**Hand-over note: two-finger gripper for handling trials**

I visited an integrator who sets up pick-and-place trials at customers' sites. They need a two-finger tendon-driven robotic gripper for the end of an arm. Every trial has different parts, so their technician wants to change the finger spacing by hand, in seconds and without tools. The squeeze or push this takes should stay below 65 N.

**What it handles**
- Anything from a token 38 mm across and 2.5 mm thick to a 60 mm block.
- 5 N at each fingertip.
- 0.3 kg carried between the two, fingers pointing down.
- Each driven joint, moved alone in free air, swings at 200 degrees a second.
- Each fingertip reports how hard it is pressed.

**What it fits**
- The arm ends in a flat, bare steel palm, 250 x 70 mm and 6 mm thick. It may not be drilled.
- Everything except cables stays within the palm's outline, and no more than 300 mm above it with the fingers straight.
- The arm has 1.3 kg to spare for the gripper.
- For each finger there is a 7.4 V supply of up to 10 A on an XT30 plug, and a USB micro-B lead with a moulded grip up to 10.6 x 8.5 mm.
- The cell's stop circuit cuts the 7.4 V. The fingers must not come off the palm when it does.

**Where it works**
Indoors, dry and clean, a few hours a day. On site the technician has ordinary hand tools and must be able to reach the tendons and the electronics.

**Business**
About 50 grippers a year. This is a mid-priced product: cost matters, but a trial that stalls costs the integrator more. We are a small prototype and precision workshop. Tooling money covers a few small, simple tools and nothing the size of a housing, and one fitter builds each gripper by hand.

The designer's answer:

**What the pinch asks**

I start at the fingertip. Each pad pushes with 5 N. Two pads carrying 0.3 kg need a friction coefficient of 2.94 / (2 x 5) = 0.29, which dry rubber gives, so 5 N is enough at rest with the fingers pointing down.

The finger has three joints: 55 mm from knuckle to middle joint, 32.5 mm to the tip joint, and 38 mm to the end. The pad's centre is 25 mm beyond the tip joint. With the finger straight, which is the worst case, 5 N asks 5 x 112.5 = 0.56 N m at the knuckle.

The spacing can change, so each finger is a complete unit with its own motors, board and foot. Motors on the arm with sheathed tendons would make the fingers lighter, but each move would drag the sheaths along. The units face each other with their knuckles 95 mm apart. Each housing reaches 47 mm forward, so that is as close as they go, with 1 mm between them. Each knuckle bends about 20 degrees to meet on the token.

**Holding on to a bare plate**

The palm can't be drilled. Edge clamps want a tool. An electromagnet lets go when the stop circuit opens, and a plain permanent magnet must be torn off. I use a switchable permanent magnet.

Two layers each hold two 20 x 8 x 8 mm neodymium bars between six round steel poles, in three rows 12 mm apart. In one position the layers work together and the flux goes through the palm. Push the upper layer in by one row and each of its magnets lies over a reversed one. I estimate 230 N of hold when on and 12 N when off, both to be tested.

The pinch tips the unit backward with 5 x 0.25 = 1.25 N m. The sole stands on its two ends, so it tips about a line at least 33 mm behind the poles' centre, and 1.25 / 0.033 = 38 N of hold is enough. The hardest grip is on the lowest rib, 20.2 mm from the knuckle. The 0.84 N m that one wire alone can give would already make 0.84 / 0.0202 x 0.157 = 6.5 N m at the sole and lift it, so the controller caps the knuckle at 0.6 N m, which makes 0.6 / 0.0202 x 0.157 = 4.7 N m. With the nylon's give I count on 5.5 N m. Two spurs on the magnet block are screwed to the rear of the sole to carry that moment.

A lever on the upper layer is squeezed toward a fixed loop, and a spring returns it to on. The spring needs 32 N at the end of its stroke and the layer slides on PTFE tape with up to 14 N, which makes 46 N. With the magnets' sideways pull I allow 55 N for the hand, and size the lever for that.

Dirt or a knocked lever can still free a unit, so each has a safety cord of 1 mm braided nylon, which stretches by a fifth at 300 N. It goes round the black band through the lowest vents, where a pull presses the band onto the sole. Its other end is tied round the arm with 50 mm of slack, so that the unit can still be moved. With 200 mm of cord, or 7.5 N/mm, a falling unit of 5.6 N stretches it by 9.4 mm, as 5.6 x (50 + 9.4) = 7.5 x 9.4² / 2. That is a pull of 71 N, or 35 N on about 1 mm² at each edge of the band, which printed nylon should stand; the catch is to be tested.

**Three wires for two motions**

The tip joint needs no motor. Two crossed steel ropes make it follow the middle joint at 5.8 / 6.5 = 0.89 of its angle, which curls the finger round a part. That leaves two driven joints.

Four motors, one for each direction of each joint, would add 24.9 mm of height and 110 g to the pair. That fits, but uses nearly all the mass in hand. Two motors with closed loops save one, but a loop goes slack as the braid stretches and needs a tensioner. I take three wires. A bends both joints, B bends the knuckle and straightens the middle joint, and C straightens the knuckle and keeps the others taut.

The pulleys carry the wires at radii of 8 mm at the knuckle and 6.5 mm at the middle joint. Since the tip moves too, the middle joint needs A to exceed B by 5 x (57.5 + 0.89 x 25) / 6.5 = 61 N, or 67 N at the servo with 8% lost. The knuckle needs A and B together to give 0.56 / 0.008 = 70 N, or 74 N with 5% lost. So, with 1 N left in C, A pulls about 71 N and B about 4 N.

The servo is a bought serial-bus type with its own encoder: 0.49 N m rated, 310 degrees a second free. On a 5.5 mm spool it gives 89 N and 29.8 mm/s, and the knuckle at 200 degrees a second takes up 27.9 mm/s. A 5 mm spool would be too slow, and a 6.5 mm one would leave 75 N, with almost nothing in hand.

Three servos side by side are 74 mm wide, more than the palm, so they are stacked at 24.9 mm between two 3 mm aluminium plates. Each spool runs on a hub in a ball bearing in the plate, so the servo's shaft is spared most of the wire's load. The hub drives the spool through a pin. When a wire goes slack, a small spring winds the spool ahead and keeps the wire in its grooves.

The wire is 0.7 mm UHMWPE braid of 900 N. The controller caps the pull at 110 N, and a stalled servo could reach 1.9 / 0.0055 = 345 N. Idlers turn the wires by at most 58 degrees, so their bearings see 2 x 110 x sin 29 = 107 N against 130 N static. A stall would put 335 N on them, so the cap must also be stored in each servo.

**Making a hundred of each**

Fifty grippers need a hundred of most pieces. Moulds for the housing are out, so shells, covers, links and foot are printed in PA12 powder. The process likes even walls and a way out for the powder, so the shells are 1.8 mm thick and open below. Printed holes aren't good enough for bearings, so the links' seats are reamed in line. The covers are printed on end, so that their clips bend along the layers.

The knuckle fork is milled from 6061 aluminium, as it holds the joint pin and turns all three wires. Pulleys and spools are turned aluminium, joint pins 42CrMo4 steel. The tip pad and the two grip strips are NBR and need only small moulds.

**Power, touch and leads**

An upright board behind the front wall takes the XT30 and micro-B plugs through a recess in one corner. Three stalled servos draw 3 x 2.5 = 7.5 A, under the 8 A fuse. USB feeds the controller, so it stays awake when the stop circuit opens. A 7.6 mm force-sensitive film lies under each pad. Its two leads run up the finger's flanks, close to the joint axes so that they need little slack, and are gripped at both ends so that a tug doesn't reach the solder.

**Building and opening it**

The foot is built first. The servos, spools, fork and plates become one block, which is lowered between the deck's four ears and screwed on. Then come the black band with its safety cord, the finger on its pin, the wires, the board, the shells, the lever and last the finger's covers. To get at a tendon, the technician pulls the covers off by hand, unties the safety cord, lifts the unit, unscrews the lever, takes out each shell's two screws and pulls the shell from its clips.

**Against the note**

- 5 N at each tip: the servo has it in hand, with 71 N of wire against 89 N rated. The knuckle's cap of 0.6 N m is only 7% above the 0.56 N m this takes, so the force is to be checked with that cap set.
- 0.3 kg, fingers down: met at rest, at a friction coefficient of 0.29. Each 1 m/s² of upward acceleration adds 0.03, so the arm's figure is to be asked for. On its side, with the upper pad eased to 3.2 N, the lower one needs 6.1 N. That is 6.1 x 0.1125 = 0.69 N m at the knuckle, more than the 0.6 N m cap, so the fingers must point down while they carry 0.3 kg.
- 2.5 to 60 mm: met. Upright fingers leave 70 mm between the grip ribs and 76 mm between the pads.
- 200 degrees a second: not shown yet. One joint at a time has 7% in hand at the knuckle, but at free speed, before friction and the finger's weight; to be tested. A 6 mm spool would give 16% and leave 82 N. Both together are slower.
- Force reading: provided, to be calibrated.
- Palm outline: met, 223 x 58 mm over the levers at the closest spacing, which leaves 27 mm to spread the units. Only plugs, cables and the safety cords overhang; the integrator has yet to be asked about the cords.
- Height: met, 137 + 55 + 32.5 + 38 = 262.5 mm against 300 mm.
- Mass: I carry 1.0 kg as the nominal figure, but adding up the pieces gives 573 g a unit, 1.15 kg the pair, against 1.3 kg. Met either way; to be weighed.
- Moving by hand below 65 N: about 55 N, to be tested. There is only 7.5 mm between the fixed loop and the shell, less than a fingertip's thickness. Loop and lever must move outward, which costs twice that distance in spread.
- Supply and plugs: met, with 7.5 A of the 10 A and 0.3 mm beside the 8.5 mm grip, to be tried on a printed shell.
- Staying on without power: met in principle, as the magnets need none; the hold is to be tested.
- Dry indoor duty: the bearings have shields at best, and those of the spools and knuckle pulleys are open; their life, and that of the wires over 9 mm idlers, to be tested.
- Access with hand tools: met. Replacing a drive wire is a bench job: A and B end on a pressed pin, and C's eye sits between idlers on a bonded dowel. On site that could stall a trial, so both must become removable with hand tools.
- Cost: not costed; pieces and fitting time are to be priced before release.

Some weak spots remain. Dirt on the palm weakens the magnets, and the lever has no lock. The hardest grip puts 4.7 N m on the foot, against the 5.5 N m that the hold test has yet to show. Each of these can free a unit, and all stay open. The lever needs a latch, the palm a wipe before each move, and the foot larger magnets if the test falls short, as 5 N leaves the cap little room to come down. The safety cords must be tied, but a freed unit still drops by about 60 mm and swings. There are no brakes, so a part may drop when the stop circuit opens, and the cell must keep people out from under it. Whether parts may drop is a question for the integrator; if not, the servos need brakes. There are no joint encoders either: half a millimetre of wire stretch is 4.4 degrees at the middle joint, and the controller must allow for it from the servo's current. With both joints fully bent the tip would hit the housing, which the controller must also prevent.

design.py (build123d, millimetres) builds the pieces and their assembly, and ends with product, the parts list, where each made piece names the folder of its shop programs. Its other words: bodies: what moves as one, the first standing still; joins: how the copies of a body hold; joints: a tree, each at 0 in the pose drawn; loose: taken away before the rest moves; stops: copies that meet at the end of a range; couples: gears, screws, belts and cables; springs: their two ends; cables: drawn only; order: each copy with the way it comes from, and how far; show: about six seconds of the product at work; stands: false if it is held, hung or bolted down; mounted: what a wall, door or bench holds; prop: only held or worked on; yearly: how many are made in a year; spec: the ratings, loads, sizes and flows of such a product; drives: what moves each axis; tools: tool points with their payload. Part 1 of 3:

FILE: design.py
"""Modular robot hand: two identical wire-driven finger modules on switchable magnetic feet, pinching a coin.

Module frame: x toward the gripping side, y across the finger, z up from the sole, origin under the knuckle.
Link frames: origin on the link's own joint, z along the link, x toward the gripping side.
"""
import math
from collections import namedtuple
from functools import cache

from build123d import *


# ---------------------------------------------------------------- axes and pose
MODULE_PITCH = 95
KNUCKLE_Z, PROXIMAL, MIDDLE = 137, 55, 32.5
KNUCKLE_RANGE, MIDDLE_RANGE = (-20, 90), (-5, 90)  # from the straight finger; with both fully bent the tip would meet the housing, which the controller avoids
KNUCKLE_STOP, MIDDLE_STOP, TIP_STOPS = -23, -7, (-6.5, 83)  # where the links meet their stops
POSE = {"left": (21, -3.7), "right": (19.5, 2.8)}  # knuckle and middle joint
COIN_D, COIN_T, COIN_AT, COIN_YAW = 38, 2.5, (-2.7, 0, 249.5), 11
COIN_RANGE = (-10, 45)
PAD_POINT, TIP_FORCE = (8.6, 0, 25), 5  # the force in N
GAP = 0.3  # between printed faces that move

# ---------------------------------------------------------------- housing
BASE_T, HALF_DEPTH, WAIST = 9, 29, 26.5
BAND_X, BAND_TOP, BAND_CHAMFER, SEAM = 11, 126, (7.5, 5), 0.2
WALL, BAND_ROOF, RECESS_WALL, SHELL_BOSS = 1.8, 2.4, 1.2, (6.4, 5)
VENT_Z, VENT_X, VENT_SLOT, VENT_PITCH, VENT_SLOTS = (40, 96), 14, 1.6, 3.2, 17
# Shell sections from the flank to the middle: share of the depth, reach in x, top, shoulder slope, shoulder radius.
FRONT_ROWS = [(1, 38, 120.8, 43, 12), (0.75, 43, 124.9, 39.5, 20), (0.5, 45.7, 125.9, 37.5, 24), (0.25, 46.8, 125.5, 37, 25), (0, 47, 125.4, 37, 25)]
REAR_ROWS = [(1, 34, 120.8, 44, 12), (0.75, 36.2, 124.9, 38, 17), (0.5, 37.5, 125.9, 35.5, 20), (0.25, 38, 126, 35, 21), (0, 38, 126, 35, 21)]
RECESS_X, RECESS_Y, RECESS_TOP, RECESS_ROUND = 35.2, 19, 63, 1  # takes the 10.6 x 8.5 overmould of a USB micro-B plug
USB_Z, POWER_Z, POWER_OPENING = 52.2, 24, (16, 32.4)  # the two sockets in the recess
CLIP_Z, CLIP_TIP, CLIP_BARB = (100, 105), 2, 0.6  # ramped both ways, so that an unscrewed shell pulls off
SHELL_SCREWS = {1: (30, 22), -1: (-30, 20)}
BAND_SCREW = (19.8, 109.5)  # y, z
LEAD_D, LEAD_Y, LEAD_SLOT = 1.5, 15.8, 13
LEAD_GRIP, LEAD_GRIP_Y = LEAD_D - 0.1, 5.9  # the bores that grip a lead in the band and in the fingertip, and where the latter begin
RELIEF_X, RELIEF_Y, RELIEF_Z = (9, 13), 17, 113.8  # the clips that take a pull on the leads
CORD_D = 1  # the safety cord to the arm: braided nylon of 300 N
CLEAR, HEAD_BORE = 2.9, 4.9  # for M2.5 socket screws to ISO 273 and ISO 4762
SOLE_POCKETS = [(20, 6.5), ((26.8, 41), 15), ((-34, -26.8), 5), (16, (18.5, 23)), (16, (-23, -18.5))]  # x, y
ARCH_X, SOLE_EDGE = (-33, 18), 0.4  # the sole is relieved round the poles as deep as its chamfer, so that it stands on its two ends

# ---------------------------------------------------------------- magnetic foot, sizes inside the shells
ROW_PITCH, POLE_D, POLE_FLAT = 12, 8, 2.5
ROWS = (-ROW_PITCH, 0, ROW_PITCH)
MAGNET_L, MAGNET_W, MAGNET_H, BOND_GAP = 20, 8, 8, 0.15  # about 230 N of hold at ON and 12 N at OFF
POLE_Y = MAGNET_L / 2 + POLE_FLAT
LOWER_POLE, UPPER_POLE, POLE_STEP = 17, 10, MAGNET_H + 0.5  # lengths, and the length of the magnet's flat
POLE_EDGE, POLE_TIP = 0.3, 0.8  # chamfers; the larger one gathers the flux where a lower pole meets the palm
BLOCK_X, BLOCK_Y, BLOCK_Z = 24.8, 24.3, (6, 29.5)
TAPE_T = 0.13  # the magnets draw the slider onto this PTFE tape with 70 to 140 N, so it slides with 7 to 14 N
SLIDER_X, SLIDER_Y, SLIDER_Z = (-37, 18), 18, (LOWER_POLE + TAPE_T, 29.2)
DECK_TOP, DECK_X, EAR_Y, EAR_PLAY, EAR_LEAD = 31.2, 25.4, 18, 0.05, 0.8
FOOT_SCREW, FOOT_SEAT, DECK_SEAT = (22, 21), 3, 5.5
SPUR_X, SPUR_Y, SPUR_TOP = -35, (7, 16), 14  # the block's two spurs, which take the grip's tilting moment to the sole's rear end
SPUR_SCREWS = [(SHELL_SCREWS[-1][0], s * sum(SPUR_Y) / 2) for s in (1, -1)]
DECK_SCREW_Y, EAR_RIM, EAR_CORNER = 21, 3, 2.5
DECK_SCREWS = {(1, 1): 38.5, (1, -1): 38.5, (-1, 1): 56.8, (-1, -1): 38.5}  # z at each corner; one ear reaches past the relief for the lowest servo
PILOT_D, PILOT_H, PILOTS = 3, 1.5, ((-14, -21.3), (14, 21.3))
SPRING_OD, SPRING_WIRE, SPRING_COILS, SPRING_FREE = 10, 1, 11, 44.5  # pushes the slider to ON with 18 N there and 32 N at OFF
SPRING_X, SPRING_Z, SPRING_GUIDE, NOSE_X, NOSE_Y = (5.7, 34), 23.2, 14, 36, 6.6  # its seats, on the slider and in the block's nose
SPRING_FITTED = SPRING_X[1] - SPRING_X[0]
STOP_X, STOP_D, STOP_TOP = -22.2, 2.5, 36.6  # the screw that ends the slider's travel
LOOP_X, LOOP_BAR, LOOP_Y, LOOP_Z = -50.5, 5, (16, 20), (30, 34)
LEVER_Z, LEVER_END, LEVER_HORN, LEG_X, LEG_Y, LEG_FOOT = (22.6, 29), -64, 26, -42, (19.5, 24), 15
LEVER_BAR, LEVER_BAR_Z = 4, (23.2, 28.6)
LEVER_SCREW, LEVER_SEAT = (9, 20.7), 3  # y, z, and the wall under the heads

# ---------------------------------------------------------------- drive, sizes
SERVO_L, SERVO_W, SERVO_H, SERVO_NOSE = 45.2, 24.7, 32, 10.1  # STS3215: the height is over the screw lands, 35 over the raised middles
SERVO_HOLES, SERVO_HOLE_PITCH, SERVO_SOCKET = {1: (8.3, 29), -1: (8.3, 32.75)}, 20.5, 28  # from the axis; 1 is the output face, -1 the back
SERVO_HUMPS, HUMP_HALF, HUMP_H = {1: (11, SERVO_L - SERVO_NOSE), -1: (11, 25)}, 7, 1.5
SERVO_SCREW, SERVO_SCREW_HEAD, SERVO_PILOT, SERVO_CLEAR, COUNTERBORE = (2, 6), (3.6, 1.4), 1.6, 2.4, (4, 1.5)
SPLINE_TEETH, SPLINE_D, SPLINE_ROOT, SPLINE_Z = 25, 5.9, 5.4, (0.5, 4.5)
SERVO_Y, SERVO_Z, SERVO_PITCH = SERVO_L / 2 - SERVO_NOSE, 44.3, 24.9
Servo = namedtuple("Servo", "face y z pull")  # the plate that its spool is on, its axis, and the way the wire turns it: 1 is anticlockwise from outside
SERVOS = {"A": Servo(-1, -SERVO_Y, SERVO_Z, 1), "B": Servo(-1, SERVO_Y, SERVO_Z + SERVO_PITCH, -1), "C": Servo(1, -SERVO_Y, SERVO_Z + 2 * SERVO_PITCH, 1)}
PLATE_X, PLATE_T, PLATE_TOP, PLATE_NOTCH = SERVO_H / 2, 3, 114, 9.7
PLATE_OUT = PLATE_X + PLATE_T
SERVO_WINDOW, WINDOW_R, HUMP_RELIEF = (10.7, 30.3), 1.5, HUMP_H + 0.2
# The drive wires are UHMWPE braid of 900 N with a spliced eye, which keeps 760 N: they work at up to 110 N, and a stalled servo pulls 345 N.
WIRE_D, WIRE_HOLE, WIRE_Y = 0.7, 1, 3.1
GROOVE_R, FLANGE = 0.5, 0.5  # every pulley's groove, and its rim beyond the wire's centre
# A spool turns on its hub, which drives it by a pin against its lug; when the wire goes slack, a spring winds the spool ahead and takes up to 25 mm in.
SPOOL_R, SPOOL_FLANGE, SPOOL_COLLAR, SPOOL_Z, SPOOL_KNOT = 5.5, 7, 4.5, (3.05, 3.3, 3.9, 6.1, 7.3, 15.7), (5.9, 38)  # the knot's radius and angle
SPOOL_BEARING, SPOOL_LIP = (8, 12, 2.5), 11  # MR128, static rating 274 N: it takes the wire's pull, 150 N at most, into the plate
SPOOL_SEAT = SPOOL_BEARING[1] + 0.02  # the bearing is bonded in
HUB_CAP, HUB_SPINDLE, HUB_Z, HUB_BORE, HUB_RELIEF, HUB_WASHER = 5.2, 3.7, (7.4, 10.6, 15.7), 3.2, (6.2, 0.8), (9, 0.8)
DOG_PIN, DOG_Z, DOG_ANGLE, LUG_R = (2, 5), 9, 30, 5.5  # the pin lies at that angle from the lug's middle
TAKE_UP = 360 - 2 * DOG_ANGLE
TAKE_UP_WIRE, TAKE_UP_R, TAKE_UP_COILS, TAKE_UP_PITCH, TAKE_UP_WOUND, TAKE_UP_LEG = 0.5, 4.3, 8.5, 0.51, 350, 2.2  # keeps 0.5 to 3 N in the wire
IDLER_R, IDLER_BEARING, SHIM_T, AXLE_HEAD, AXLE_HOLE = 4.5, (3, 7, 3), 0.5, (4.4, 0.8), 2.5  # 683ZZ, static rating 130 N; no wrap is over 58 degrees, 107 N
IDLER_DOWEL, DOWEL_SLOT = (3, 16), 3.04
WIRE_X = PLATE_OUT + SHIM_T + IDLER_BEARING[2] / 2
FACE_IDLERS = {  # y, z
    "A": [(-SERVO_Y - SPOOL_R + IDLER_R, SERVOS["A"].z + SERVO_PITCH / 2), (-WIRE_Y - IDLER_R, 90.5)],
    "B": [(SERVO_Y + SPOOL_R - IDLER_R, SERVOS["B"].z + SERVO_PITCH / 2), (WIRE_Y + IDLER_R, 103.5)],
    "C": [(-IDLER_R, 103.5)],
}
WIRE_PLANES = {"A": -WIRE_Y, "B": WIRE_Y, "C": 0}
TURN_X, TURN_Z, TURN_LUG, TURN_POCKET = WIRE_X - IDLER_R, 112, 8, 10.3  # the idlers under the knuckle
FORK_Y, FORK_Z, FORK_SCREW, FORK_THREAD, FORK_CORNER = 15.2, (106.7, 114.5), (12.2, 110.5), 6.5, 1.6
FORK_POCKET, POCKET_R = (15, 25, 5.3), 3.1  # lightens its base from below
NYLON_PRESS = 0.04  # what a reamed seat in nylon is under its bearing or dowel

# ---------------------------------------------------------------- finger
CHEEK_R, NECK, NECK_ROUND, FORK_FOOT = 7.7, 5, 2.6, 8.5
LEDGE_X, LEDGE_Z, HEEL_R, HEEL_BACK = 4.5, 125.3, 14, 2.6  # the fork's ledges, and the link's heels that meet them
PIN_D, PIN_BORE, PIN_HEAD = 4, 2.4, (5, 0.5)
PIN_PRESS = (4.08, 2)  # the seat under the head; its knurl is drawn plain
JOINT_BEARING, BEARING_FLANGE, BEARING_SEAT = (6, 10, 3), (11.2, 0.6), 10 - NYLON_PRESS  # MF106ZZ, static rating 218 N against 150 N at most
FLANGE_SEAT = BEARING_FLANGE[0] + GAP
SLEEVE_D, SLEEVE_BORE, SLEEVE_PLAY = JOINT_BEARING[0] - 0.02, PIN_D + 0.02, 0.05  # its end play to each milled cheek
KNUCKLE_BEARING, PULLEY_BEARING = (6, 12, 3), (6, 10, 3)  # MR126 and MR106ZZ in the pulleys: 292 and 218 N static, against 220 and 200 N at most
ROOT_R, ROOT_Y, CHANNEL_Y, TIP_ROOT_R, TIP_ROOT_Y = 7.3, 7.7, 4.9, 7, 6.3
PROXIMAL_Y, MIDDLE_Y, DISTAL_Y = 10.6, 9.2, 8.5  # half widths
ROPE_D, ROPE_HOLE, ROPE_STOP, COUPLING_Y = 0.45, 0.7, (1.6, 2), 0.65  # the coupling wires: 7 x 19 stainless rope of 160 N, loaded to 35 N, with crimped stops
Pulley = namedtuple("Pulley", "r width bore grooves wire")  # r: to the wire's centre; a bearing is bonded into its bore
KNUCKLE_PULLEY = Pulley(8, 2.8, KNUCKLE_BEARING[1] + 0.02, (0,), WIRE_D)
MIDDLE_PULLEY = Pulley(6.5, 2.8, PULLEY_BEARING[1] + 0.02, (0,), WIRE_D)
TIP_PULLEY = Pulley(6.5, 3, PULLEY_BEARING[1] + 0.02, (-COUPLING_Y, COUPLING_Y), ROPE_D)
COUPLING_PULLEY = Pulley(5.8, 3, SLEEVE_D + 0.05, (-COUPLING_Y, COUPLING_Y), ROPE_D)  # stands still on its sleeve, and needs no bearing
IDLER = Pulley(IDLER_R, IDLER_BEARING[2], IDLER_BEARING[1] + 0.02, (0,), WIRE_D)
COUPLING = COUPLING_PULLEY.r / TIP_PULLEY.r
PROXIMAL_GUIDE, CHAMBER = 20, (25, 7)  # the guide idlers' dowel; where the link's channel widens, and to what
GUIDE_LEAN = 40  # that dowel's bed rises toward the back, so that wire C presses it in as A and B do
ANCHOR_PIN, MIDDLE_ANCHOR = (2.5, 15), 10.5  # the pin that wires A and B end on
WEB, PROXIMAL_WEB, MIDDLE_WEB = 3, 39.8, 17  # the walls across the links
LINK_BACK, ROOT_RUN, LINK_FLOOR = 8.8, 9, 1.5  # a link's back, the length of its root's taper, its floor under the ribs
RETURN_RUN, RETURN_ANGLE = 7, 22  # the straightening coupling wire, from the underside of its pulley to its stop
TURN_PIN, TURN_PIN_AT, TURN_PIN_Y = (4, 10), (-4.4, 11), 6  # the hollow pin in the fingertip's flank
STUB, STUB_HEAD, STUB_AT, STUB_OUT = (1.4, 6), (2.5, 1), (7.4, -3.6, 5.6), 2.1  # the stud below the pad
ANCHOR, ANCHOR_X, ANCHOR_WIRE, TENSION_Y = (4, 5, 3), -6.6, 1.15, 3.1  # the coupling wires' sliding anchors, and the y of wire and screw
ANCHOR_WAY, ANCHOR_Z, TENSION_SEAT, TENSION_CLEAR = (14, 24.5), 16.5, 27, 2.4  # each has 5 mm of travel
Skin = namedtuple("Skin", "half crease top flat")  # a cover's section: flank at y = half up to x = crease, back at x = top
PROXIMAL_SKIN = {1: Skin(12, 7.7, 11.2, 7.5), -1: Skin(12, 7.7, 11.6, 7.5)}
MIDDLE_SKIN = {1: Skin(10.6, 6.9, 10.2, 6.5), -1: Skin(10.6, 7.2, 11.3, 6.3)}
COVER_ROUND, CROWN_DROP, LIP_T = 1.2, 1.5, 2.2
COVER_WALL, LIP_SLIT, WIRE_SLIT = 1.2, CHANNEL_Y, 1.2  # the slits are half widths, for three wires and for one
WIRE_RAMP = (1, 3)  # z; the rib in the proximal front cover is ramped off where wires A and B pass the bent knuckle
PROXIMAL_SLOT, MIDDLE_SLOT = (3.4, 1.7), (3.8, 2.2)  # half widths of the black stripe and of its neck
PROXIMAL_NOTCH, MIDDLE_NOTCH = 42.8, 23  # where the gripping side opens for the next link
Barbs = namedtuple("Barbs", "places height")
BARB_L, PROXIMAL_BARBS, MIDDLE_BARBS, NAIL_BARBS = 4, Barbs((15.5, 35), 0.55), Barbs((18,), 0.55), Barbs((15.5,), 0.45)  # each springs aside with 4 to 14 N, at under 1% of strain
Ribs = namedtuple("Ribs", "places half")
RIB_W, RIB_PROUD, RIB_BACK, PROXIMAL_RIBS, MIDDLE_RIBS = 2.8, 1.1, 1, Ribs((20.2, 25.6, 31, 36.4), 8.3), Ribs((12.5, 17.5), 5.2)
NAIL_X = -4.4
NAIL_ROWS = [(0.5, 9.3, 11.4), (10, 9.3, 11.4), (19, 9.3, 11.4), (26, 9, 11.4), (31, 8.1, 10.9), (35, 6.5, 9.7), (38, 4.4, 8.4)]  # z, half width, back
PAD_ROWS = [(14.6, 9, 9.1), (19, 9.1, 9.4), (23.5, 8.9, 9), (27, 8.5, 7.9), (30, 7.8, 6.1), (33, 6.6, 3.3), (35.3, 5, 0.1), (37, 2.8, -3.2)]  # z, half width, front
PAD_STEP, LEAD_HOLE = (1.5, 20), (-0.7, 17.6)  # x, z
PAD_DRAFT = 3  # the step rises toward the nail, so that the halves of the pad's mould shut on a slope
TONGUE_X, TONGUE_Y, TONGUE_END = 4.5, 4.5, 30.5
SENSOR_D, SENSOR_T, SENSOR_Z = 7.6, 0.3, 24.5  # FSR 400 Short
TAIL_W, TAIL_L, TAIL_BEND, TAIL_Z, TAB = 6.4, 12, 2.2, 15.1, (4.2, 0.8, 2.54)  # its tail, from the head's centre, bends into the link; the tabs' length, width and pitch

# ---------------------------------------------------------------- control board
BOARD_X, BOARD_T, BOARD_Y, BOARD_Z, BOARD_CORNER = 41, 1.2, 16.7, (14, 86), 2
BOARD_POSTS, POST_AF, POST_STUD = [(y, z) for z in (34.2, 81.6) for y in (-10, 10)], 4.5, 2.9
SOCKET_MOUTH, HEADER_PROUD = 17.4, 0.5
BUS_HEADERS = {"A": 44, "B": 55.2, "C": 66.4}  # z; they open at the board's free edge, and the sensor's header at its top
HEADER_L, HEADER_DEPTH, PLUG_H, BUS_PLUG, SENSOR_PLUG = 7.6, 5, 7, (8.9, 3.9), (4.9, 3.6)

SIDES = (1, -1)
CUT = Mode.SUBTRACT
UP = (Align.CENTER, Align.CENTER, Align.MIN)


# ================================================================ features
def block(x, y, z, mode=Mode.ADD):
    """A box between two values along each axis; a single number is a half width."""
    low, high = zip(*(sorted(v) if isinstance(v, tuple) else (-v, v) for v in (x, y, z)))
    with Locations(low):
        Box(*(b - a for a, b in zip(low, high)), align=Align.MIN, mode=mode)


def rod(d, start, end, mode=Mode.ADD):
    way = Vector(end) - Vector(start)
    with Locations(Plane(start, z_dir=way).location):
        Cylinder(d / 2, way.length, align=UP, mode=mode)


def hole(d, start, end, lead=0.0):
    """A hole with a lead-in chamfer at its start."""
    rod(d, start, end, CUT)
    if lead:
        with Locations(Plane(start, z_dir=Vector(end) - Vector(start)).location):
            Cone(d / 2 + lead, d / 2, lead, align=UP, mode=CUT)


def insert_hole(start, way, d=2.5, depth=5.8):
    hole(d + 1, start, Vector(start) + Vector(way) * depth, 0.2)


def outline(points, plane=Plane.XZ, discs=(), rounds=None):
    """A polygon, with discs (x, y, radius) added and corners {index: radius} rounded."""
    with BuildSketch(plane) as sketch:
        if points:
            Polygon(*points, align=None)
        for k, radius in (rounds or {}).items():
            fillet(sketch.vertices().sort_by_distance((*points[k], 0))[0], radius)
        for x, y, radius in discs:
            with Locations((x, y)):
                Circle(radius)
    return sketch.sketch


def mirrored(points):
    """The whole of a symmetric polygon from its right half."""
    return [*points, *((-x, y) for x, y in reversed(points))]


def across(sketch, y0, y1, mode=Mode.ADD):
    """Extrudes a side view between y0 and y1 on both flanks; y0 = 0 goes right through."""
    for a, b in ((-y1, y1),) if y0 == 0 else ((y0, y1), (-y1, -y0)):
        extrude(Pos(0, a, 0) * sketch, b - a, dir=(0, 1, 0), mode=mode)


def disc(x, z, radius):
    return outline([], discs=[(x, z, radius)])


def turned(profile):
    """A body of revolution about z from its (radius, z) outline."""
    with BuildPart() as part:
        revolve(outline(profile), Axis.Z)
    return part.part


def tube(bore, d, length, z=0.0):
    return turned([(bore / 2, z), (d / 2, z), (d / 2, z + length), (bore / 2, z + length)])


def corners(x, y):
    return [(a * x, b * y) for a in SIDES for b in SIDES]


# ================================================================ housing
def section_y(share, x, reach):
    """The flanks lean in toward the band: where a shell's section lies at x."""
    return share * (WAIST + (HALF_DEPTH - WAIST) * (x - BAND_X) / (reach - BAND_X))


def shell_body(side, wall=0.0):
    """The smooth solid of a shell, or with a wall the room inside it; both run past the open sides."""
    rows = FRONT_ROWS if side > 0 else REAR_ROWS
    flank_reach, past, sections = rows[0][1], 2 if wall else 1, []
    for sign, (share, reach, top, slope, radius) in [*((-1, r) for r in rows), *((1, r) for r in rows[-2::-1])]:
        inset = wall * {1: 0.55, 0.75: 1.12}.get(share, 1)
        tilt = math.radians(slope)
        run, peak = reach - inset - BAND_X, top - inset / math.cos(tilt)
        y = section_y(share, BAND_X, flank_reach) - wall * (share == 1)
        way = Vector(side, sign * (section_y(share, BAND_X + 1, flank_reach) - share * WAIST), 0)
        plane = Plane((side * BAND_X, sign * y, 0), x_dir=way, z_dir=way.cross(Vector(0, 0, 1)))
        points = [(-past, BASE_T - past), (run, BASE_T - past), (run, peak - run * math.tan(tilt)), (-past, peak + past * math.tan(tilt))]
        sections.append(outline(points, plane, rounds={2: radius - inset}))
    with BuildPart() as body:
        loft(sections)
    return body.part


def shell_features(side):
    """What both shells have: vent notches, two clips into the band and two screw bosses."""
    block((side * BAND_X, side * 60), 40, (BASE_T, 140), Mode.INTERSECT)
    block((side * (BAND_X - 1), side * VENT_X), 40, VENT_Z, CUT)
    inner = WAIST - WALL - 0.1
    x, y = SHELL_SCREWS[side]
    for s in SIDES:
        clip = [(CLIP_TIP, inner - 1), (BAND_X + 4.5, inner - 1.5), (BAND_X + 4.5, inner + 1.2), (BAND_X + 2, inner + 1.2), (BAND_X + 2, inner),
                (CLIP_TIP + 2.3, inner), (CLIP_TIP + 1.7, inner + 0.1 + CLIP_BARB), (CLIP_TIP + 1.3, inner + 0.1 + CLIP_BARB), (CLIP_TIP, inner - 0.1)]
        extrude(outline([(side * a, s * b) for a, b in clip], Plane.XY.offset(CLIP_Z[0])), CLIP_Z[1] - CLIP_Z[0])
        rod(SHELL_BOSS[0], (x, s * y, BASE_T), (x, s * y, BASE_T + SHELL_BOSS[1]))
        block((x - 1.5, x + 1.5), (s * y, s * (HALF_DEPTH - 1.6)), (BASE_T, BASE_T + SHELL_BOSS[1]))
        insert_hole((x, s * y, BASE_T), (0, 0, 1))


@cache
def make_front_shell():
    """The shell on the gripping side, with the socket recess in one corner; its walls and roof are blended."""
    with BuildPart() as recess:
        block((RECESS_X, 60), (RECESS_Y, 40), (0, RECESS_TOP))
        fillet(recess.edges().sort_by_distance((RECESS_X, RECESS_Y, RECESS_TOP))[:3], RECESS_ROUND)
    with BuildPart() as room:
        add(shell_body(1, WALL))
        block((RECESS_X - RECESS_WALL, 60), (RECESS_Y - RECESS_WALL, 40), (0, RECESS_TOP + RECESS_WALL), CUT)
    with BuildPart() as shell:
        add(shell_body(1))
        add(room.part, mode=CUT)
        shell_features(1)
        add(recess.part, mode=CUT)
        through = (BOARD_Y, RECESS_Y + RECESS_ROUND)
        block((BOARD_X - 3.3, BOARD_X + 0.8), through, (USB_Z - 4.5, USB_Z + 4.5), CUT)  # USB micro-B plug
        block((RECESS_X, BOARD_X + 0.3), through, POWER_OPENING, CUT)  # XT30 plug
        across(disc(TURN_X, TURN_Z, IDLER_R + FLANGE + 1.1), 0, WIRE_Y, CUT)  # room for the idler of wire C
    return shell.part


@cache
def make_rear_shell():
    """The shell behind the finger, with a window for the lever and the fixed loop."""
    with BuildPart() as shell:
        add(shell_body(-1))
        add(shell_body(-1, WALL), mode=CUT)
        shell_features(-1)
        block((-45, -BLOCK_X), LEG_Y[1] + 0.4, (LEG_FOOT - 0.5, LEVER_Z[1] + 0.5), CUT)
        block((-45, -BLOCK_X), LOOP_Y[1] + 0.4, (LEVER_Z[1], LOOP_Z[1] + 0.5), CUT)
    return shell.part


@cache
def make_band_frame():
    """The black arch between the shells: four grilles, catches for the shells' clips, and two beams that are screwed to the front servo plate."""
    half, inner, roof = BAND_X - SEAM, WAIST - WALL, BAND_TOP - BAND_ROOF
    run, drop = BAND_CHAMFER
    with BuildPart() as band:
        extrude(outline(mirrored([(WAIST, BASE_T), (WAIST, BAND_TOP - drop), (WAIST - run, BAND_TOP)]), Plane.YZ), half, both=True)
        extrude(outline(mirrored([(inner, BASE_T), (inner, BAND_TOP - drop - 1.2), (WAIST - run - 0.4, roof)]), Plane.YZ), half, both=True, mode=CUT)
        # grilles, set back beside the band
        for a, b in corners(1, 1):
            block((a * (half - 1), a * VENT_X), (b * (inner + 1), b * WAIST), VENT_Z, CUT)
            block((a * (half - 1), a * (VENT_X - SEAM)), (b * inner, b * (inner + 1)), (VENT_Z[0] + SEAM, VENT_Z[1] - SEAM))
            block((a * (CLIP_TIP - 0.3), a * (CLIP_TIP + 2.3)), (b * inner, b * (inner + CLIP_BARB + GAP)), (CLIP_Z[0] - 0.3, CLIP_Z[1] + 0.3), CUT)
        # the fork's opening, the saddle for the bent finger and the leads' slots
        block(FORK_FOOT + GAP, PROXIMAL_Y + GAP, (roof - 1, BAND_TOP), CUT)
        across(outline(mirrored([(half, roof), (FORK_FOOT + GAP, roof + 1.2)])), 0, CHANNEL_Y, CUT)  # clears the wires
        extrude(outline(mirrored([(8.5, BAND_TOP - 0.7), (PROXIMAL_Y, BAND_TOP)]), Plane.YZ), half, both=True, mode=CUT)
        with BuildSketch(Plane.XY.offset(BAND_TOP)):
            with GridLocations(0, 2 * LEAD_Y, 1, 2):
                SlotOverall(LEAD_SLOT, LEAD_D + 0.9)
        extrude(amount=-BAND_ROOF, mode=CUT)
        # beams that bear on the front plate alone, each with a lead-in and a clip for a lead
        y, z = BAND_SCREW
        beam = [(-6, FORK_Z[0]), (PLATE_X - EAR_LEAD, FORK_Z[0]), (PLATE_X, FORK_Z[0] + EAR_LEAD), (PLATE_X, z + 3), (-6, z + 3)]
        across(outline(beam), y - 3, y + 3)
        for s in SIDES:
            block(6, (s * y, s * inner), (FORK_Z[0], z + 3))
            insert_hole((PLATE_X, s * y, z), (-1, 0, 0))
            block(RELIEF_X, (s * (RELIEF_Y - 1.8), s * (RELIEF_Y + 1.8)), (z + 2.2, RELIEF_Z + 1.6))
            hole(LEAD_GRIP, (RELIEF_X[0], s * RELIEF_Y, RELIEF_Z), (RELIEF_X[1], s * RELIEF_Y, RELIEF_Z))
            block(RELIEF_X, (s * (RELIEF_Y - 0.5), s * (RELIEF_Y + 0.5)), (RELIEF_Z, RELIEF_Z + 2), CUT)
        # vent slots
        with Locations((0, 0, sum(VENT_Z) / 2)), Locations(Plane.XZ), GridLocations(2 * half + 1, VENT_PITCH, 2, VENT_SLOTS):
            Box(3, VENT_SLOT, 2 * WAIST, mode=CUT)
    return band.part


@cache
def make_base_plate():
    """The sole: the six lower poles stand flush with its two ends, and all its screws are sunk."""
    with BuildPart() as base:
        with BuildSketch():
            with BuildLine():
                ends = []
                for side, rows in ((1, FRONT_ROWS), (-1, REAR_ROWS)):
                    half = [(side * reach, section_y(share, reach, rows[0][1])) for share, reach, *_ in rows]
                    Spline(*half, *((x, -y) for x, y in half[-2::-1]))
                    ends.append(half[0][0])
                for s in SIDES:
                    Line((ends[0], s * HALF_DEPTH), (ends[1], s * HALF_DEPTH))
            make_face()
        extrude(amount=BASE_T)
        chamfer(base.edges().group_by(Axis.Z)[0], SOLE_EDGE)
        block(ARCH_X, HALF_DEPTH, (0, SOLE_EDGE), CUT)
        # seat of the magnet block, and pockets that lighten the plate
        block(BLOCK_X + 0.2, BLOCK_Y + 0.2, (BLOCK_Z[0], BASE_T), CUT)
        for s in SIDES:
            block((SPUR_X - GAP, -BLOCK_X), (s * (SPUR_Y[0] - GAP), s * (SPUR_Y[1] + GAP)), (BLOCK_Z[0], BASE_T), CUT)
        for x, y in SOLE_POCKETS:
            block(x, y, (WALL, BASE_T), CUT)
        for x in ROWS:
            for s in SIDES:
                hole(POLE_D + 2 * GAP, (x, s * POLE_Y, BLOCK_Z[0]), (x, s * POLE_Y, 0), 0.3)
        for x, y in [*corners(*FOOT_SCREW), *SPUR_SCREWS, *((x, s * y) for x, y in SHELL_SCREWS.values() for s in SIDES)]:
            hole(CLEAR, (x, y, 0), (x, y, BASE_T))
            hole(HEAD_BORE, (x, y, 0), (x, y, FOOT_SEAT))
    return base.part


# ================================================================ magnetic foot
def magnet_layer(top, bottom, magnet_rows):
    """Six pole bores and two magnet pockets; the poles are bonded while they stand on a flat plate, which levels them."""
    for x in ROWS:
        for s in SIDES:
            hole(POLE_D + 2 * BOND_GAP, (x, s * POLE_Y, top), (x, s * POLE_Y, bottom), 0.3)
    for x in magnet_rows:
        half = MAGNET_W / 2 + BOND_GAP
        block((x - half, x + half), POLE_Y, (top - POLE_STEP, top), CUT)


@cache
def make_magnet_block():
    """The fixed magnet layer: its two walls guide the slider and pilot the deck, its nose seats the return spring, and its spurs are screwed to the sole."""
    floor = BLOCK_Z[0] + 1.5
    with BuildPart() as carrier:
        block(BLOCK_X, BLOCK_Y, BLOCK_Z)
        across(outline([(-BLOCK_X, BLOCK_Z[0]), (-BLOCK_X, LOWER_POLE - 0.5), (SPUR_X, SPUR_TOP), (SPUR_X, BLOCK_Z[0])]), *SPUR_Y)
        chamfer(carrier.edges().group_by(Axis.Z)[0], 0.4)
        block(BLOCK_X, SLIDER_Y + GAP, (LOWER_POLE, BLOCK_Z[1]), CUT)
        magnet_layer(LOWER_POLE, BLOCK_Z[0], ROWS[1:])
        # pockets that keep the walls even
        for s in SIDES:
            for x in ROWS:
                block((x - 4.5, x + 4.5), (s * (SLIDER_Y + GAP), s * BLOCK_Y), (floor, LOWER_POLE - 1.5), CUT)
            block(16.5, (s * (SLIDER_Y + GAP + 2), s * BLOCK_Y), (LOWER_POLE, BLOCK_Z[1] - 2), CUT)
            block((18, BLOCK_X), (s * NOSE_Y, s * 16), (floor, LOWER_POLE - 1.5), CUT)
        block((ROWS[0] - 4, ROWS[0] + 6), 6.5, (floor, LOWER_POLE), CUT)
        block((-BLOCK_X, -18), SPUR_Y[0], (floor, LOWER_POLE - 1.5), CUT)
        nose = [(BLOCK_X, BASE_T + 0.5), (NOSE_X, LOWER_POLE - 0.5), (NOSE_X, BLOCK_Z[1]), (BLOCK_X, BLOCK_Z[1])]
        across(outline(nose), 0, NOSE_Y)
        hole(SPRING_OD + 0.6, (BLOCK_X, 0, SPRING_Z), (SPRING_X[1], 0, SPRING_Z), 0.3)
        for x, y in PILOTS:
            with Locations((x, y, BLOCK_Z[1])):
                Cone(PILOT_D / 2, PILOT_D / 2 - 0.3, PILOT_H, align=UP)
        for x, y in corners(*FOOT_SCREW):
            hole(CLEAR, (x, y, BLOCK_Z[0]), (x, y, BLOCK_Z[1]), 0.3)
        for x, y in SPUR_SCREWS:
            insert_hole((x, y, BLOCK_Z[0]), (0, 0, 1))
    return carrier.part


@cache
def make_glide_tape():
    with BuildPart() as tape:
        block(BLOCK_X - GAP, SLIDER_Y, (0, TAPE_T))
    return tape.part


@cache
def make_slider():
    """The moving magnet layer: it carries the return spring on a mandrel, and a slot in its back stops it at ON and OFF."""
    low, high = SLIDER_Z
    top, seat = low + UPPER_POLE, SPRING_X[0]
    with BuildPart() as slider:
        block(SLIDER_X, SLIDER_Y, SLIDER_Z)
        chamfer(slider.edges().filter_by(Axis.X) + slider.edges().group_by(Axis.X)[-1], 0.5)
        block((ROWS[0] - 5, ROWS[2] + 4.5), POLE_Y + 4.4, (top, high), CUT)
        magnet_layer(top, low, ROWS[:2])
        block((seat, SLIDER_X[1]), NOSE_Y + GAP, SLIDER_Z, CUT)
        mandrel = SPRING_OD - 2 * SPRING_WIRE - 2 * GAP
        rod(mandrel, (seat, 0, SPRING_Z), (seat + SPRING_GUIDE, 0, SPRING_Z))
        chamfer(slider.edges().group_by(Axis.X)[-1], 1)
        block((STOP_X - ROW_PITCH - STOP_D / 2, STOP_X + STOP_D / 2), STOP_D / 2 + 2 * GAP, (low + 1.5, high), CUT)
        for s in SIDES:
            block((SLIDER_X[0] + 8, ROWS[0] - 6.5), (s * 4, s * (SLIDER_Y - 2)), (low + 1.5, high), CUT)
            insert_hole((SLIDER_X[0], s * LEVER_SCREW[0], LEVER_SCREW[1]), (1, 0, 0), depth=7)
    return slider.part


@cache
def make_lever():
    """The outer loop, screwed to the slider: two horned arms, a bowed bar, and two legs beside its root."""
    low, high = LEVER_Z
    inner, outer = LOOP_Y
    root, neck = SLIDER_X[0], LEVER_END + 6
    with BuildPart() as lever:
        for s in SIDES:
            arm = [(root, inner), (root, outer), (neck, outer), (LEVER_END + 2.5, LEVER_HORN + 0.5), (LEVER_END, LEVER_HORN + 0.5), (LEVER_END, 11), (neck - 0.5, 11), (neck + 0.5, inner)]
            extrude(outline([(x, s * y) for x, y in arm], Plane.XY.offset(low), rounds={2: 2, 3: 1, 4: 1, 5: 1.5, 6: 1.5}), high - low)
        chamfer(lever.edges().filter_by(Plane.XY), 0.4)
        with BuildPart() as grip:  # the bar that the fingers squeeze, bowed toward the housing
            with BuildSketch(Plane.XY.offset(LEVER_BAR_Z[0])):
                with BuildLine():
                    bow = ThreePointArc((LEVER_END + 2.8, -12), (LEVER_END + 4.2, 0), (LEVER_END + 2.8, 12))
                trace(bow, line_width=LEVER_BAR)
            extrude(amount=LEVER_BAR_Z[1] - LEVER_BAR_Z[0])
            fillet(grip.edges().filter_by(GeomType.CIRCLE), 1.2)
        block((LEG_X, root), LEG_Y[0] + 2, (SLIDER_Z[0], high))
        with BuildSketch(Plane.XY.offset(LEG_FOOT)):
            with Locations(*(((LEG_X + root) / 2, s * sum(LEG_Y) / 2) for s in SIDES)):
                RectangleRounded(root - LEG_X, LEG_Y[1] - LEG_Y[0], 1.5)
        extrude(amount=high - LEG_FOOT)
        for s in SIDES:
            y, z = s * LEVER_SCREW[0], LEVER_SCREW[1]
            hole(CLEAR, (LEG_X, y, z), (root, y, z))
            hole(HEAD_BORE, (LEG_X, y, z), (root - LEVER_SEAT, y, z))
    return lever.part


@cache
def make_deck():
    """The lid of the magnetic foot, with the fixed loop; the drive stands between four ears, whose inner faces are milled."""
    inner, outer = LOOP_Y
    face = PLATE_OUT + EAR_PLAY
    with BuildPart() as deck:
        loop = [(-PLATE_OUT - 2, -outer), (LOOP_X, -outer), (LOOP_X, outer), (-PLATE_OUT - 2, outer), (-PLATE_OUT - 2, inner), (LOOP_X + LOOP_BAR, inner), (LOOP_X + LOOP_BAR, -inner), (-PLATE_OUT - 2, -inner)]
        extrude(outline(loop, Plane.XY.offset(LOOP_Z[0]), rounds={1: 2, 2: 2, 5: 1, 6: 1}), LOOP_Z[1] - LOOP_Z[0])
        fillet(deck.edges().filter_by(Plane.XY), 0.6)
        block(DECK_X, BLOCK_Y, (BLOCK_Z[1], DECK_TOP))
        for s in SIDES:
            block(12, (s * 7, s * 17), (BLOCK_Z[1], DECK_TOP), CUT)
        for (a, b), z in DECK_SCREWS.items():
            y, top = b * DECK_SCREW_Y, z + EAR_RIM
            ear = [(EAR_Y, DECK_TOP), (BLOCK_Y, DECK_TOP), (BLOCK_Y, top), (EAR_Y + EAR_CORNER, top), (EAR_Y, top - EAR_CORNER)]
            extrude(outline([(b * u, v) for u, v in ear], Plane.YZ.offset(a * face)), DECK_X - face, dir=(a, 0, 0))
            lead = [(a * face, top - EAR_LEAD), (a * (face + EAR_LEAD), top), (a * face, top)]
            extrude(outline(lead), BLOCK_Y, dir=(0, b, 0), mode=CUT)
            insert_hole((a * FOOT_SCREW[0], b * FOOT_SCREW[1], BLOCK_Z[1]), (0, 0, 1), depth=5)
            hole(CLEAR, (a * DECK_X, y, z), (a * PLATE_OUT, y, z))
            block((a * (PLATE_OUT + DECK_SEAT), a * DECK_X), (b * EAR_Y, b * BLOCK_Y), (z - HEAD_BORE / 2, top), CUT)
        block((-DECK_X, -PLATE_OUT - GAP), 3.5, (DECK_TOP, STOP_TOP))
        for x, y in PILOTS:
            hole(PILOT_D + 0.2, (x, y, BLOCK_Z[1]), (x, y, DECK_TOP), 0.3)
        insert_hole((STOP_X, 0, STOP_TOP), (0, 0, -1), depth=4.5)
        hole(STOP_D + 0.2, (STOP_X, 0, STOP_TOP), (STOP_X, 0, BLOCK_Z[1]))
    return deck.part


def pole(length, tip=POLE_EDGE):
    """A round steel pole with a flat, on +y, for the magnet's end."""
    with BuildPart() as part:
        Cylinder(POLE_D / 2, length, align=UP)
        chamfer(part.edges().sort_by(Axis.Z)[0], tip)
        chamfer(part.edges().sort_by(Axis.Z)[-1], POLE_EDGE)
        block(POLE_D, (POLE_FLAT, POLE_D), (length - POLE_STEP, length), CUT)
    return part.part


@cache
def make_lower_pole():
    return pole(LOWER_POLE, POLE_TIP)


@cache
def make_upper_pole():
    return pole(UPPER_POLE)


@cache
def make_magnet():
    with BuildPart() as magnet:
        Box(MAGNET_W, MAGNET_L, MAGNET_H, align=UP)
        chamfer(magnet.edges(), 0.2)
    return magnet.part


@cache
def make_return_spring():
    return tube(SPRING_OD - 2 * SPRING_WIRE, SPRING_OD, SPRING_FITTED)


# ================================================================ drive
def spline_points(tip, root):
    """The 25-tooth, 5.9 mm spline of standard servos."""
    points = [((root if k % 2 else tip) / 2, k * math.pi / SPLINE_TEETH) for k in range(2 * SPLINE_TEETH)]
    return [(r * math.cos(a), r * math.sin(a)) for r, a in points]


def serration(tip, root, z):
    return outline(spline_points(tip, root), Plane.XY.offset(z))


@cache
def make_servo_case():
    """Origin on the output axis, in the screw lands of the face that the spool is on; the holes are plain, for thread-forming screws."""
    with BuildPart() as case:
        block((-SERVO_NOSE, SERVO_L - SERVO_NOSE), SERVO_W / 2, (-SERVO_H, 0))
        fillet(case.edges().filter_by(Axis.Z), 2)
        rod(9, (0, 0, 0), (0, 0, 0.3))
        rod(6, (0, 0, -SERVO_H), (0, 0, -SERVO_H - 2.8))
        hole(6.1, (0, 0, 0.3), (0, 0, -3))
        block((SERVO_SOCKET - BUS_PLUG[1] / 2, SERVO_SOCKET + BUS_PLUG[1] / 2), BUS_PLUG[0] / 2, (-SERVO_H, -SERVO_H + PLUG_H - PLATE_T), CUT)
        for way, z in ((1, 0), (-1, -SERVO_H)):
            start, end = SERVO_HUMPS[way]
            with BuildSketch(Plane.XY.offset(z)), Locations(((start + end) / 2, 0)):
                RectangleRounded(end - start, 2 * HUMP_HALF, 2)
            extrude(amount=way * HUMP_H)
            for x in SERVO_HOLES[way]:
                for s in SIDES:
                    hole(SERVO_PILOT, (x, s * SERVO_HOLE_PITCH / 2, z), (x, s * SERVO_HOLE_PITCH / 2, z - way * SERVO_SCREW[1]))
    return case.part


@cache
def make_servo_output():
    """The splined shaft, tapped M3."""
    with BuildPart() as shaft:
        rod(6, (0, 0, -3), (0, 0, SPLINE_Z[0]))
        extrude(serration(SPLINE_D, SPLINE_ROOT, SPLINE_Z[0]), SPLINE_Z[1] - SPLINE_Z[0])
        hole(3, (0, 0, SPLINE_Z[1]), (0, 0, -1.5))
    return shaft.part


SPOOL_SPLINE = (SPLINE_D + 0.06, SPLINE_ROOT + 0.06)
SPOOL_DRUM = SPOOL_R - WIRE_D / 2
SPOOL_BORE = SPOOL_BEARING[0] + 0.05
KNOT_HOLES = [Vector(SPOOL_KNOT[0], 0).rotate(Axis.Z, s * SPOOL_KNOT[1]) for s in SIDES]
TAKE_UP_HOLE = TAKE_UP_WIRE + 0.2


def lug_face(side, along):
    """A point on a face of the spool's lug, which lies flat against the hub's pin."""
    return Vector(along, -side * DOG_PIN[0] / 2).rotate(Axis.Z, side * DOG_ANGLE)


@cache
def make_spool():
    """A drum between two flanges, with a lug; the wire lies on it for two turns, and is knotted behind the hole on the lug's idle side."""
    foot, collar, drum, rim, face, top = SPOOL_Z
    bore = SPOOL_BORE / 2
    with BuildPart() as spool:
        revolve(outline([(LUG_R, face), (SPOOL_FLANGE, face), (SPOOL_FLANGE, top), (LUG_R, top)]), Axis.Z)
        wedge = [lug_face(s, along) for s, along in ((-1, 3), (-1, 10), (1, 10), (1, 3))]
        extrude(outline([(p.X, p.Y) for p in wedge], Plane.XY), top, mode=Mode.INTERSECT)
        revolve(outline([(bore, foot), (SPOOL_COLLAR, foot), (SPOOL_COLLAR, collar), (SPOOL_FLANGE, collar), (SPOOL_FLANGE, drum), (SPOOL_DRUM, drum),
                         (SPOOL_DRUM, rim), (SPOOL_FLANGE, rim), (SPOOL_FLANGE, face), (bore, face)]), Axis.Z)
        for p in KNOT_HOLES:
            hole(WIRE_HOLE, (p.X, p.Y, face), (p.X, p.Y, rim))
    return spool.part


@cache
def make_spool_hub():
    """Its floor seats on the end of the servo's shaft; it runs in the plate's bearing and carries the spool, the driving pin and the spring."""
    foot, floor = SPLINE_Z
    journal, (under, over, top), (relief, relief_l) = SPOOL_BEARING[0] / 2, HUB_Z, HUB_RELIEF
    with BuildPart() as hub:
        revolve(outline([(0, foot), (journal - 0.3, foot), (journal, foot + 0.3), (journal, under), (HUB_CAP, under), (HUB_CAP, over),
                         (HUB_SPINDLE, over), (HUB_SPINDLE, top - 0.3), (HUB_SPINDLE - 0.3, top), (0, top)]), Axis.Z)
        extrude(serration(*SPOOL_SPLINE, foot), floor - foot, mode=CUT)
        hole(relief, (0, 0, floor - relief_l), (0, 0, floor))  # room for the broach's chips
        hole(HUB_BORE, (0, 0, floor), (0, 0, top))
        hole(DOG_PIN[0] - 0.02, (HUB_CAP, 0, DOG_Z), (0, 0, DOG_Z))
        hole(TAKE_UP_HOLE, (-TAKE_UP_R, 0, over), (-TAKE_UP_R, 0, over - TAKE_UP_LEG - 0.2))
    return hub.part


def take_up_tips(pull):
    """The ends of the spring's legs: in the hub's cap, and on the face of the spool's lug."""
    foot = HUB_Z[1] + TAKE_UP_WIRE / 2
    return Vector(-TAKE_UP_R, 0, HUB_Z[1] - TAKE_UP_LEG), Vector(SPOOL_FLANGE, -pull * (DOG_PIN[0] - TAKE_UP_WIRE) / 2, foot + TAKE_UP_COILS * TAKE_UP_PITCH)


def take_up_spring(pull):
    # wound up, as it sits when the wire is taut; the coils are drawn as a plain ring
    first, last = take_up_tips(pull)
    foot, half = HUB_Z[1], TAKE_UP_WIRE / 2
    with BuildPart() as spring:
        revolve(outline([(TAKE_UP_R - half, foot), (TAKE_UP_R + half, foot), (TAKE_UP_R + half, last.Z + half + 0.05), (TAKE_UP_R - half, last.Z + half + 0.05)]), Axis.Z)
        rod(TAKE_UP_WIRE - 0.02, first, (first.X, 0, foot + half))
        rod(TAKE_UP_WIRE, (TAKE_UP_R - 0.1, last.Y, last.Z), last)
    return spring.part


@cache
def make_right_hand_spring():
    return take_up_spring(1)


@cache
def make_left_hand_spring():
    return take_up_spring(-1)


def along_servo(servo, x):
    """The y of a place that lies x from a servo's axis."""
    return servo.y - math.copysign(x, servo.y)


def face_idlers(face):
    return [spot for wire, servo in SERVOS.items() if servo.face == face for spot in FACE_IDLERS[wire]]


def servo_screws(face):
    """(y, z) of the servos' screws in a plate: all four of each, but for those behind an idler or under the fork's seat."""
    spots = [(along_servo(s, x), s.z + row * SERVO_HOLE_PITCH / 2) for s in SERVOS.values() for x in SERVO_HOLES[s.face * face] for row in SIDES]
    return [(y, z) for y, z in spots if all(math.dist((y, z), idler) > IDLER_R + FLANGE + COUNTERBORE[0] / 2 for idler in face_idlers(face))
            and not (abs(y) < PLATE_NOTCH and z > FORK_Z[0] - COUNTERBORE[0])]


def plate_contour():
    """A servo plate's outline in (y, z); it narrows where the top servo's lead and the shells' clips pass, and the fork stands in its notch."""
    z, narrow = SERVOS["C"].z, SERVO_L / 2 + 0.2
    return mirrored([(BLOCK_Y, DECK_TOP), (BLOCK_Y, z - 6), (narrow, z - 4), (narrow, PLATE_TOP - 3), (narrow - 1.6, PLATE_TOP - 1.4),
                     (FORK_Y + 1, PLATE_TOP - 1.4), (FORK_Y - 0.5, PLATE_TOP), (PLATE_NOTCH, PLATE_TOP), (PLATE_NOTCH, FORK_Z[0])])


def plate_windows(face):
    """Round (y, z, d) cut-outs for hubs and idle stubs, and oblong ones (y, z, width, height) for the servos' raised middles and plugs."""
    start, end = SERVO_WINDOW
    rounds = [(s.y, s.z, SPOOL_LIP if s.face == face else 7) for s in SERVOS.values()]
    return rounds, [(along_servo(s, (start + end) / 2), s.z, end - start, 2 * (HUMP_HALF + GAP)) for s in SERVOS.values()]


Bore = namedtuple("Bore", "y z d kind")

def plate_holes(face):
    holes = [Bore(y, z, SERVO_CLEAR, "clear") for y, z in servo_screws(face)]
    holes += [Bore(s * y, z, CLEAR, "clear") for y, z in ((FORK_SCREW, BAND_SCREW) if face > 0 else (FORK_SCREW,)) for s in SIDES]
    holes += [Bore(s * DECK_SCREW_Y, DECK_SCREWS[face, s], 2.5, "tapped") for s in SIDES]
    holes += [Bore(y, z, AXLE_HOLE, "reamed") for y, z in face_idlers(face)]
    return holes + [Bore(y, z, 2.5, "tapped") for y, z in BOARD_POSTS if face > 0]


def servo_plate(face):
    """Lies flat: x and y are the module's y and z. The front plate's outer face is on top, the rear plate's underneath."""
    rounds, oblongs = plate_windows(face)
    outer, inner = (PLATE_T, 0) if face > 0 else (0, PLATE_T)
    with BuildPart() as plate:
        with BuildSketch():
            Polygon(*plate_contour(), align=None)
            for y, z, d in rounds:
                with Locations((y, z)):
                    Circle(d / 2, mode=CUT)
            for y, z, width, height in oblongs:
                with Locations((y, z)):
                    RectangleRounded(width, height, WINDOW_R, mode=CUT)
        extrude(amount=PLATE_T)
        for y, z, d, _ in plate_holes(face):
            hole(d, (y, z, outer), (y, z, inner))
        for y, z in servo_screws(face):
            hole(COUNTERBORE[0], (y, z, outer), (y, z, outer - face * COUNTERBORE[1]))
        for s in SERVOS.values():
            if s.face == face:  # the spool's bearing, and a relief that carries the window on to the edge
                hole(SPOOL_SEAT, (s.y, s.z, outer), (s.y, s.z, outer - face * SPOOL_BEARING[2]), 0.3)
                block((along_servo(s, SERVO_SOCKET), along_servo(s, SERVO_L)), (s.z - HUMP_HALF - GAP, s.z + HUMP_HALF + GAP), (inner, inner + face * HUMP_RELIEF), CUT)
    return plate.part


@cache
def make_front_plate():
    return servo_plate(1)


@cache
def make_rear_plate():
    return servo_plate(-1)


def groove_centre(size):
    return size.r - size.wire / 2 + GROOVE_R


def pulley(size):
    """A wheel about z = 0 with round-bottomed grooves."""
    with BuildPart() as wheel:
        Cylinder(size.r + FLANGE, size.width)
        for z in size.grooves:
            r = groove_centre(size)
            revolve(outline([(r, z - GROOVE_R), (r + 1, z - GROOVE_R), (r + 1, z + GROOVE_R), (r, z + GROOVE_R)], discs=[(r, z, GROOVE_R)]), Axis.Z, mode=CUT)
        hole(size.bore, (0, 0, size.width / 2), (0, 0, -size.width / 2), 0.2)
    return wheel.part


@cache
def make_idler():
    return pulley(IDLER)


@cache
def make_knuckle_pulley():
    return pulley(KNUCKLE_PULLEY)


@cache
def make_middle_pulley():
    return pulley(MIDDLE_PULLEY)


@cache
def make_coupling_pulley():
    return pulley(COUPLING_PULLEY)


@cache
def make_tip_pulley():
    return pulley(TIP_PULLEY)


AXLE_SHANK, AXLE_JOURNAL = AXLE_HOLE + 0.02, IDLER_BEARING[2] + SHIM_T  # the knurled shank is pressed into the plate up to the journal's shoulder
AXLE_L = AXLE_JOURNAL + PLATE_T - 0.1
AXLE_PROFILE = [(0, -AXLE_L), (AXLE_SHANK / 2 - 0.3, -AXLE_L), (AXLE_SHANK / 2, 0.3 - AXLE_L), (AXLE_SHANK / 2, -AXLE_JOURNAL), (IDLER_BEARING[0] / 2, -AXLE_JOURNAL),
                (IDLER_BEARING[0] / 2, 0), (AXLE_HEAD[0] / 2, 0), (AXLE_HEAD[0] / 2, AXLE_HEAD[1]), (0, AXLE_HEAD[1])]


@cache
def make_idler_axle():
    return turned(AXLE_PROFILE)


def fork_plan():
    """The fork's base from above: two lugs on each side stand in the plate's notch, with the idlers between them."""
    quarter = [(PLATE_X, FORK_Y), (PLATE_X, TURN_LUG), (PLATE_OUT, TURN_LUG), (PLATE_OUT, CHANNEL_Y), (TURN_POCKET, CHANNEL_Y)]
    points = mirrored([*quarter, *((x, -y) for x, y in reversed(quarter))])
    inside_corners = [k for k, (x, y) in enumerate(points) if (abs(x), abs(y)) in (quarter[1], quarter[4])]
    return outline(points, Plane.XY.offset(FORK_Z[0]), rounds=dict.fromkeys(inside_corners, FORK_CORNER))


def cheek_outline():
    """A round cheek on its neck and foot, from the side."""
    with BuildSketch(Plane.XZ) as cheek:
        Polygon(*mirrored([(FORK_FOOT, FORK_Z[1]), (FORK_FOOT, BAND_TOP), (NECK, BAND_TOP + 2), (NECK, KNUCKLE_Z)]), align=None)
        with Locations((0, KNUCKLE_Z)):
            Circle(CHEEK_R)
        fillet([v for v in cheek.vertices() if abs(abs(v.X) - NECK) < 0.01], NECK_ROUND)
    return cheek.sketch


HEEL_FLOOR = KNUCKLE_Z - HEEL_R - 3


@cache
def make_knuckle_fork():
    """Milled from aluminium: two cheeks for the knuckle, on a base that stands on both servo plates and holds the idlers which turn the wires up."""
    low, high = FORK_Z
    with BuildPart() as fork:
        extrude(fork_plan(), high - low, dir=(0, 0, 1))
        with BuildSketch(Plane.XY.offset(low)):
            RectangleRounded(*FORK_POCKET[:2], POCKET_R)
        extrude(amount=FORK_POCKET[2], mode=CUT)
        across(cheek_outline(), CHANNEL_Y, PROXIMAL_Y)
        block(CHEEK_R + 2, ROOT_Y + GAP, (LEDGE_Z, KNUCKLE_Z + CHEEK_R + 1), CUT)
        with BuildSketch(Plane.YZ.offset(LEDGE_X)), Locations((0, HEEL_FLOOR + 10)):  # the heels' way, up to the ledges
            RectangleRounded(2 * (ROOT_Y + GAP), 20, POCKET_R)
        extrude(amount=-LEDGE_X - FORK_FOOT, mode=CUT)
        pin_seat(KNUCKLE_Z, PROXIMAL_Y)
        # beds for the idlers' dowels, which the wires press in, and the plates' screws
        for a in SIDES:
            with BuildSketch(Plane.YZ.offset(a * TURN_X)), Locations((0, TURN_Z)):
                SlotCenterToCenter(IDLER_DOWEL[1], DOWEL_SLOT)
            extrude(amount=a * (PLATE_OUT - TURN_X), mode=CUT)
            hole(DOWEL_SLOT, (a * TURN_X, -TURN_LUG, TURN_Z), (a * TURN_X, TURN_LUG, TURN_Z))
            for s in SIDES:
                with Locations((a * TURN_X, s * TURN_LUG, TURN_Z)):
                    Sphere(DOWEL_SLOT / 2 - 0.01, mode=CUT)
                y, z = s * FORK_SCREW[0], FORK_SCREW[1]
                hole(2.5, (a * PLATE_X, y, z), (a * (PLATE_X - FORK_THREAD), y, z))
                hole(2.05, (a * PLATE_X, y, z), (a * (PLATE_X - FORK_THREAD - 1.2), y, z))
    return fork.part


# ================================================================ finger
def pin_seat(z, half):
    """In a fork: the pin's bore and the seat of its head."""
    hole(PIN_D, (0, -half, z), (0, half, z))
    hole(PIN_HEAD[0] + 0.3, (0, half, z), (0, half - PIN_HEAD[1], z))


def bearing_seats(root):
    hole(BEARING_SEAT, (0, -root, 0), (0, root, 0))
    for s in SIDES:
        hole(FLANGE_SEAT, (0, s * root, 0), (0, s * (root - BEARING_FLANGE[1]), 0))
        hole(BEARING_SEAT, (0, s * (root - BEARING_FLANGE[1]), 0), (0, 0, 0), 0.3)


def turned_about_y(x, z, angle):
    """A point of a link's side view, once the link is bent by that angle."""
    p = Vector(x, 0, z).rotate(Axis.Y, angle)
    return p.X, p.Z


def inside(skin, wall=COVER_WALL):
    return Skin(skin.half - wall - 0.1, skin.crease - 0.45 * wall, skin.top - wall, skin.flat - 0.45 * wall)


def skin_section(side, skin, z, radius=0.0, edge=0.0):
    half = [(edge, skin.half), (skin.crease, skin.half), (skin.top, skin.flat)]
    points = [(side * x, y) for x, y in [*half, *((x, -y) for x, y in reversed(half))]]
    return outline(points, Plane.XY.offset(z), rounds={k: radius for k in (1, 2, 3, 4) if radius})


def barbs(side, size, flank, edge, mode=Mode.ADD):
    """The covers' barbs, or cut, their pockets in a link whose flank lies at y = flank. They go on over 30 degrees or less, and pull off over 45."""
    play, tip = 0.1 * (mode == CUT), flank + 0.1 - size.height
    wedge = [(edge + 0.1 - 2 * play, flank + 0.1), (edge + 1.05 - 2 * play, tip - play), (edge + 1.3, tip - play), (edge + 1.3 + size.height + play, flank + 0.1)]
    for s in SIDES:
        for z in size.places:
            section = outline([(side * (x + play / 2), s * y) for x, y in wedge], Plane.XY.offset(z - BARB_L / 2 - 2 * play))
            extrude(section, BARB_L + 4 * play, dir=(0, 0, 1), mode=mode)
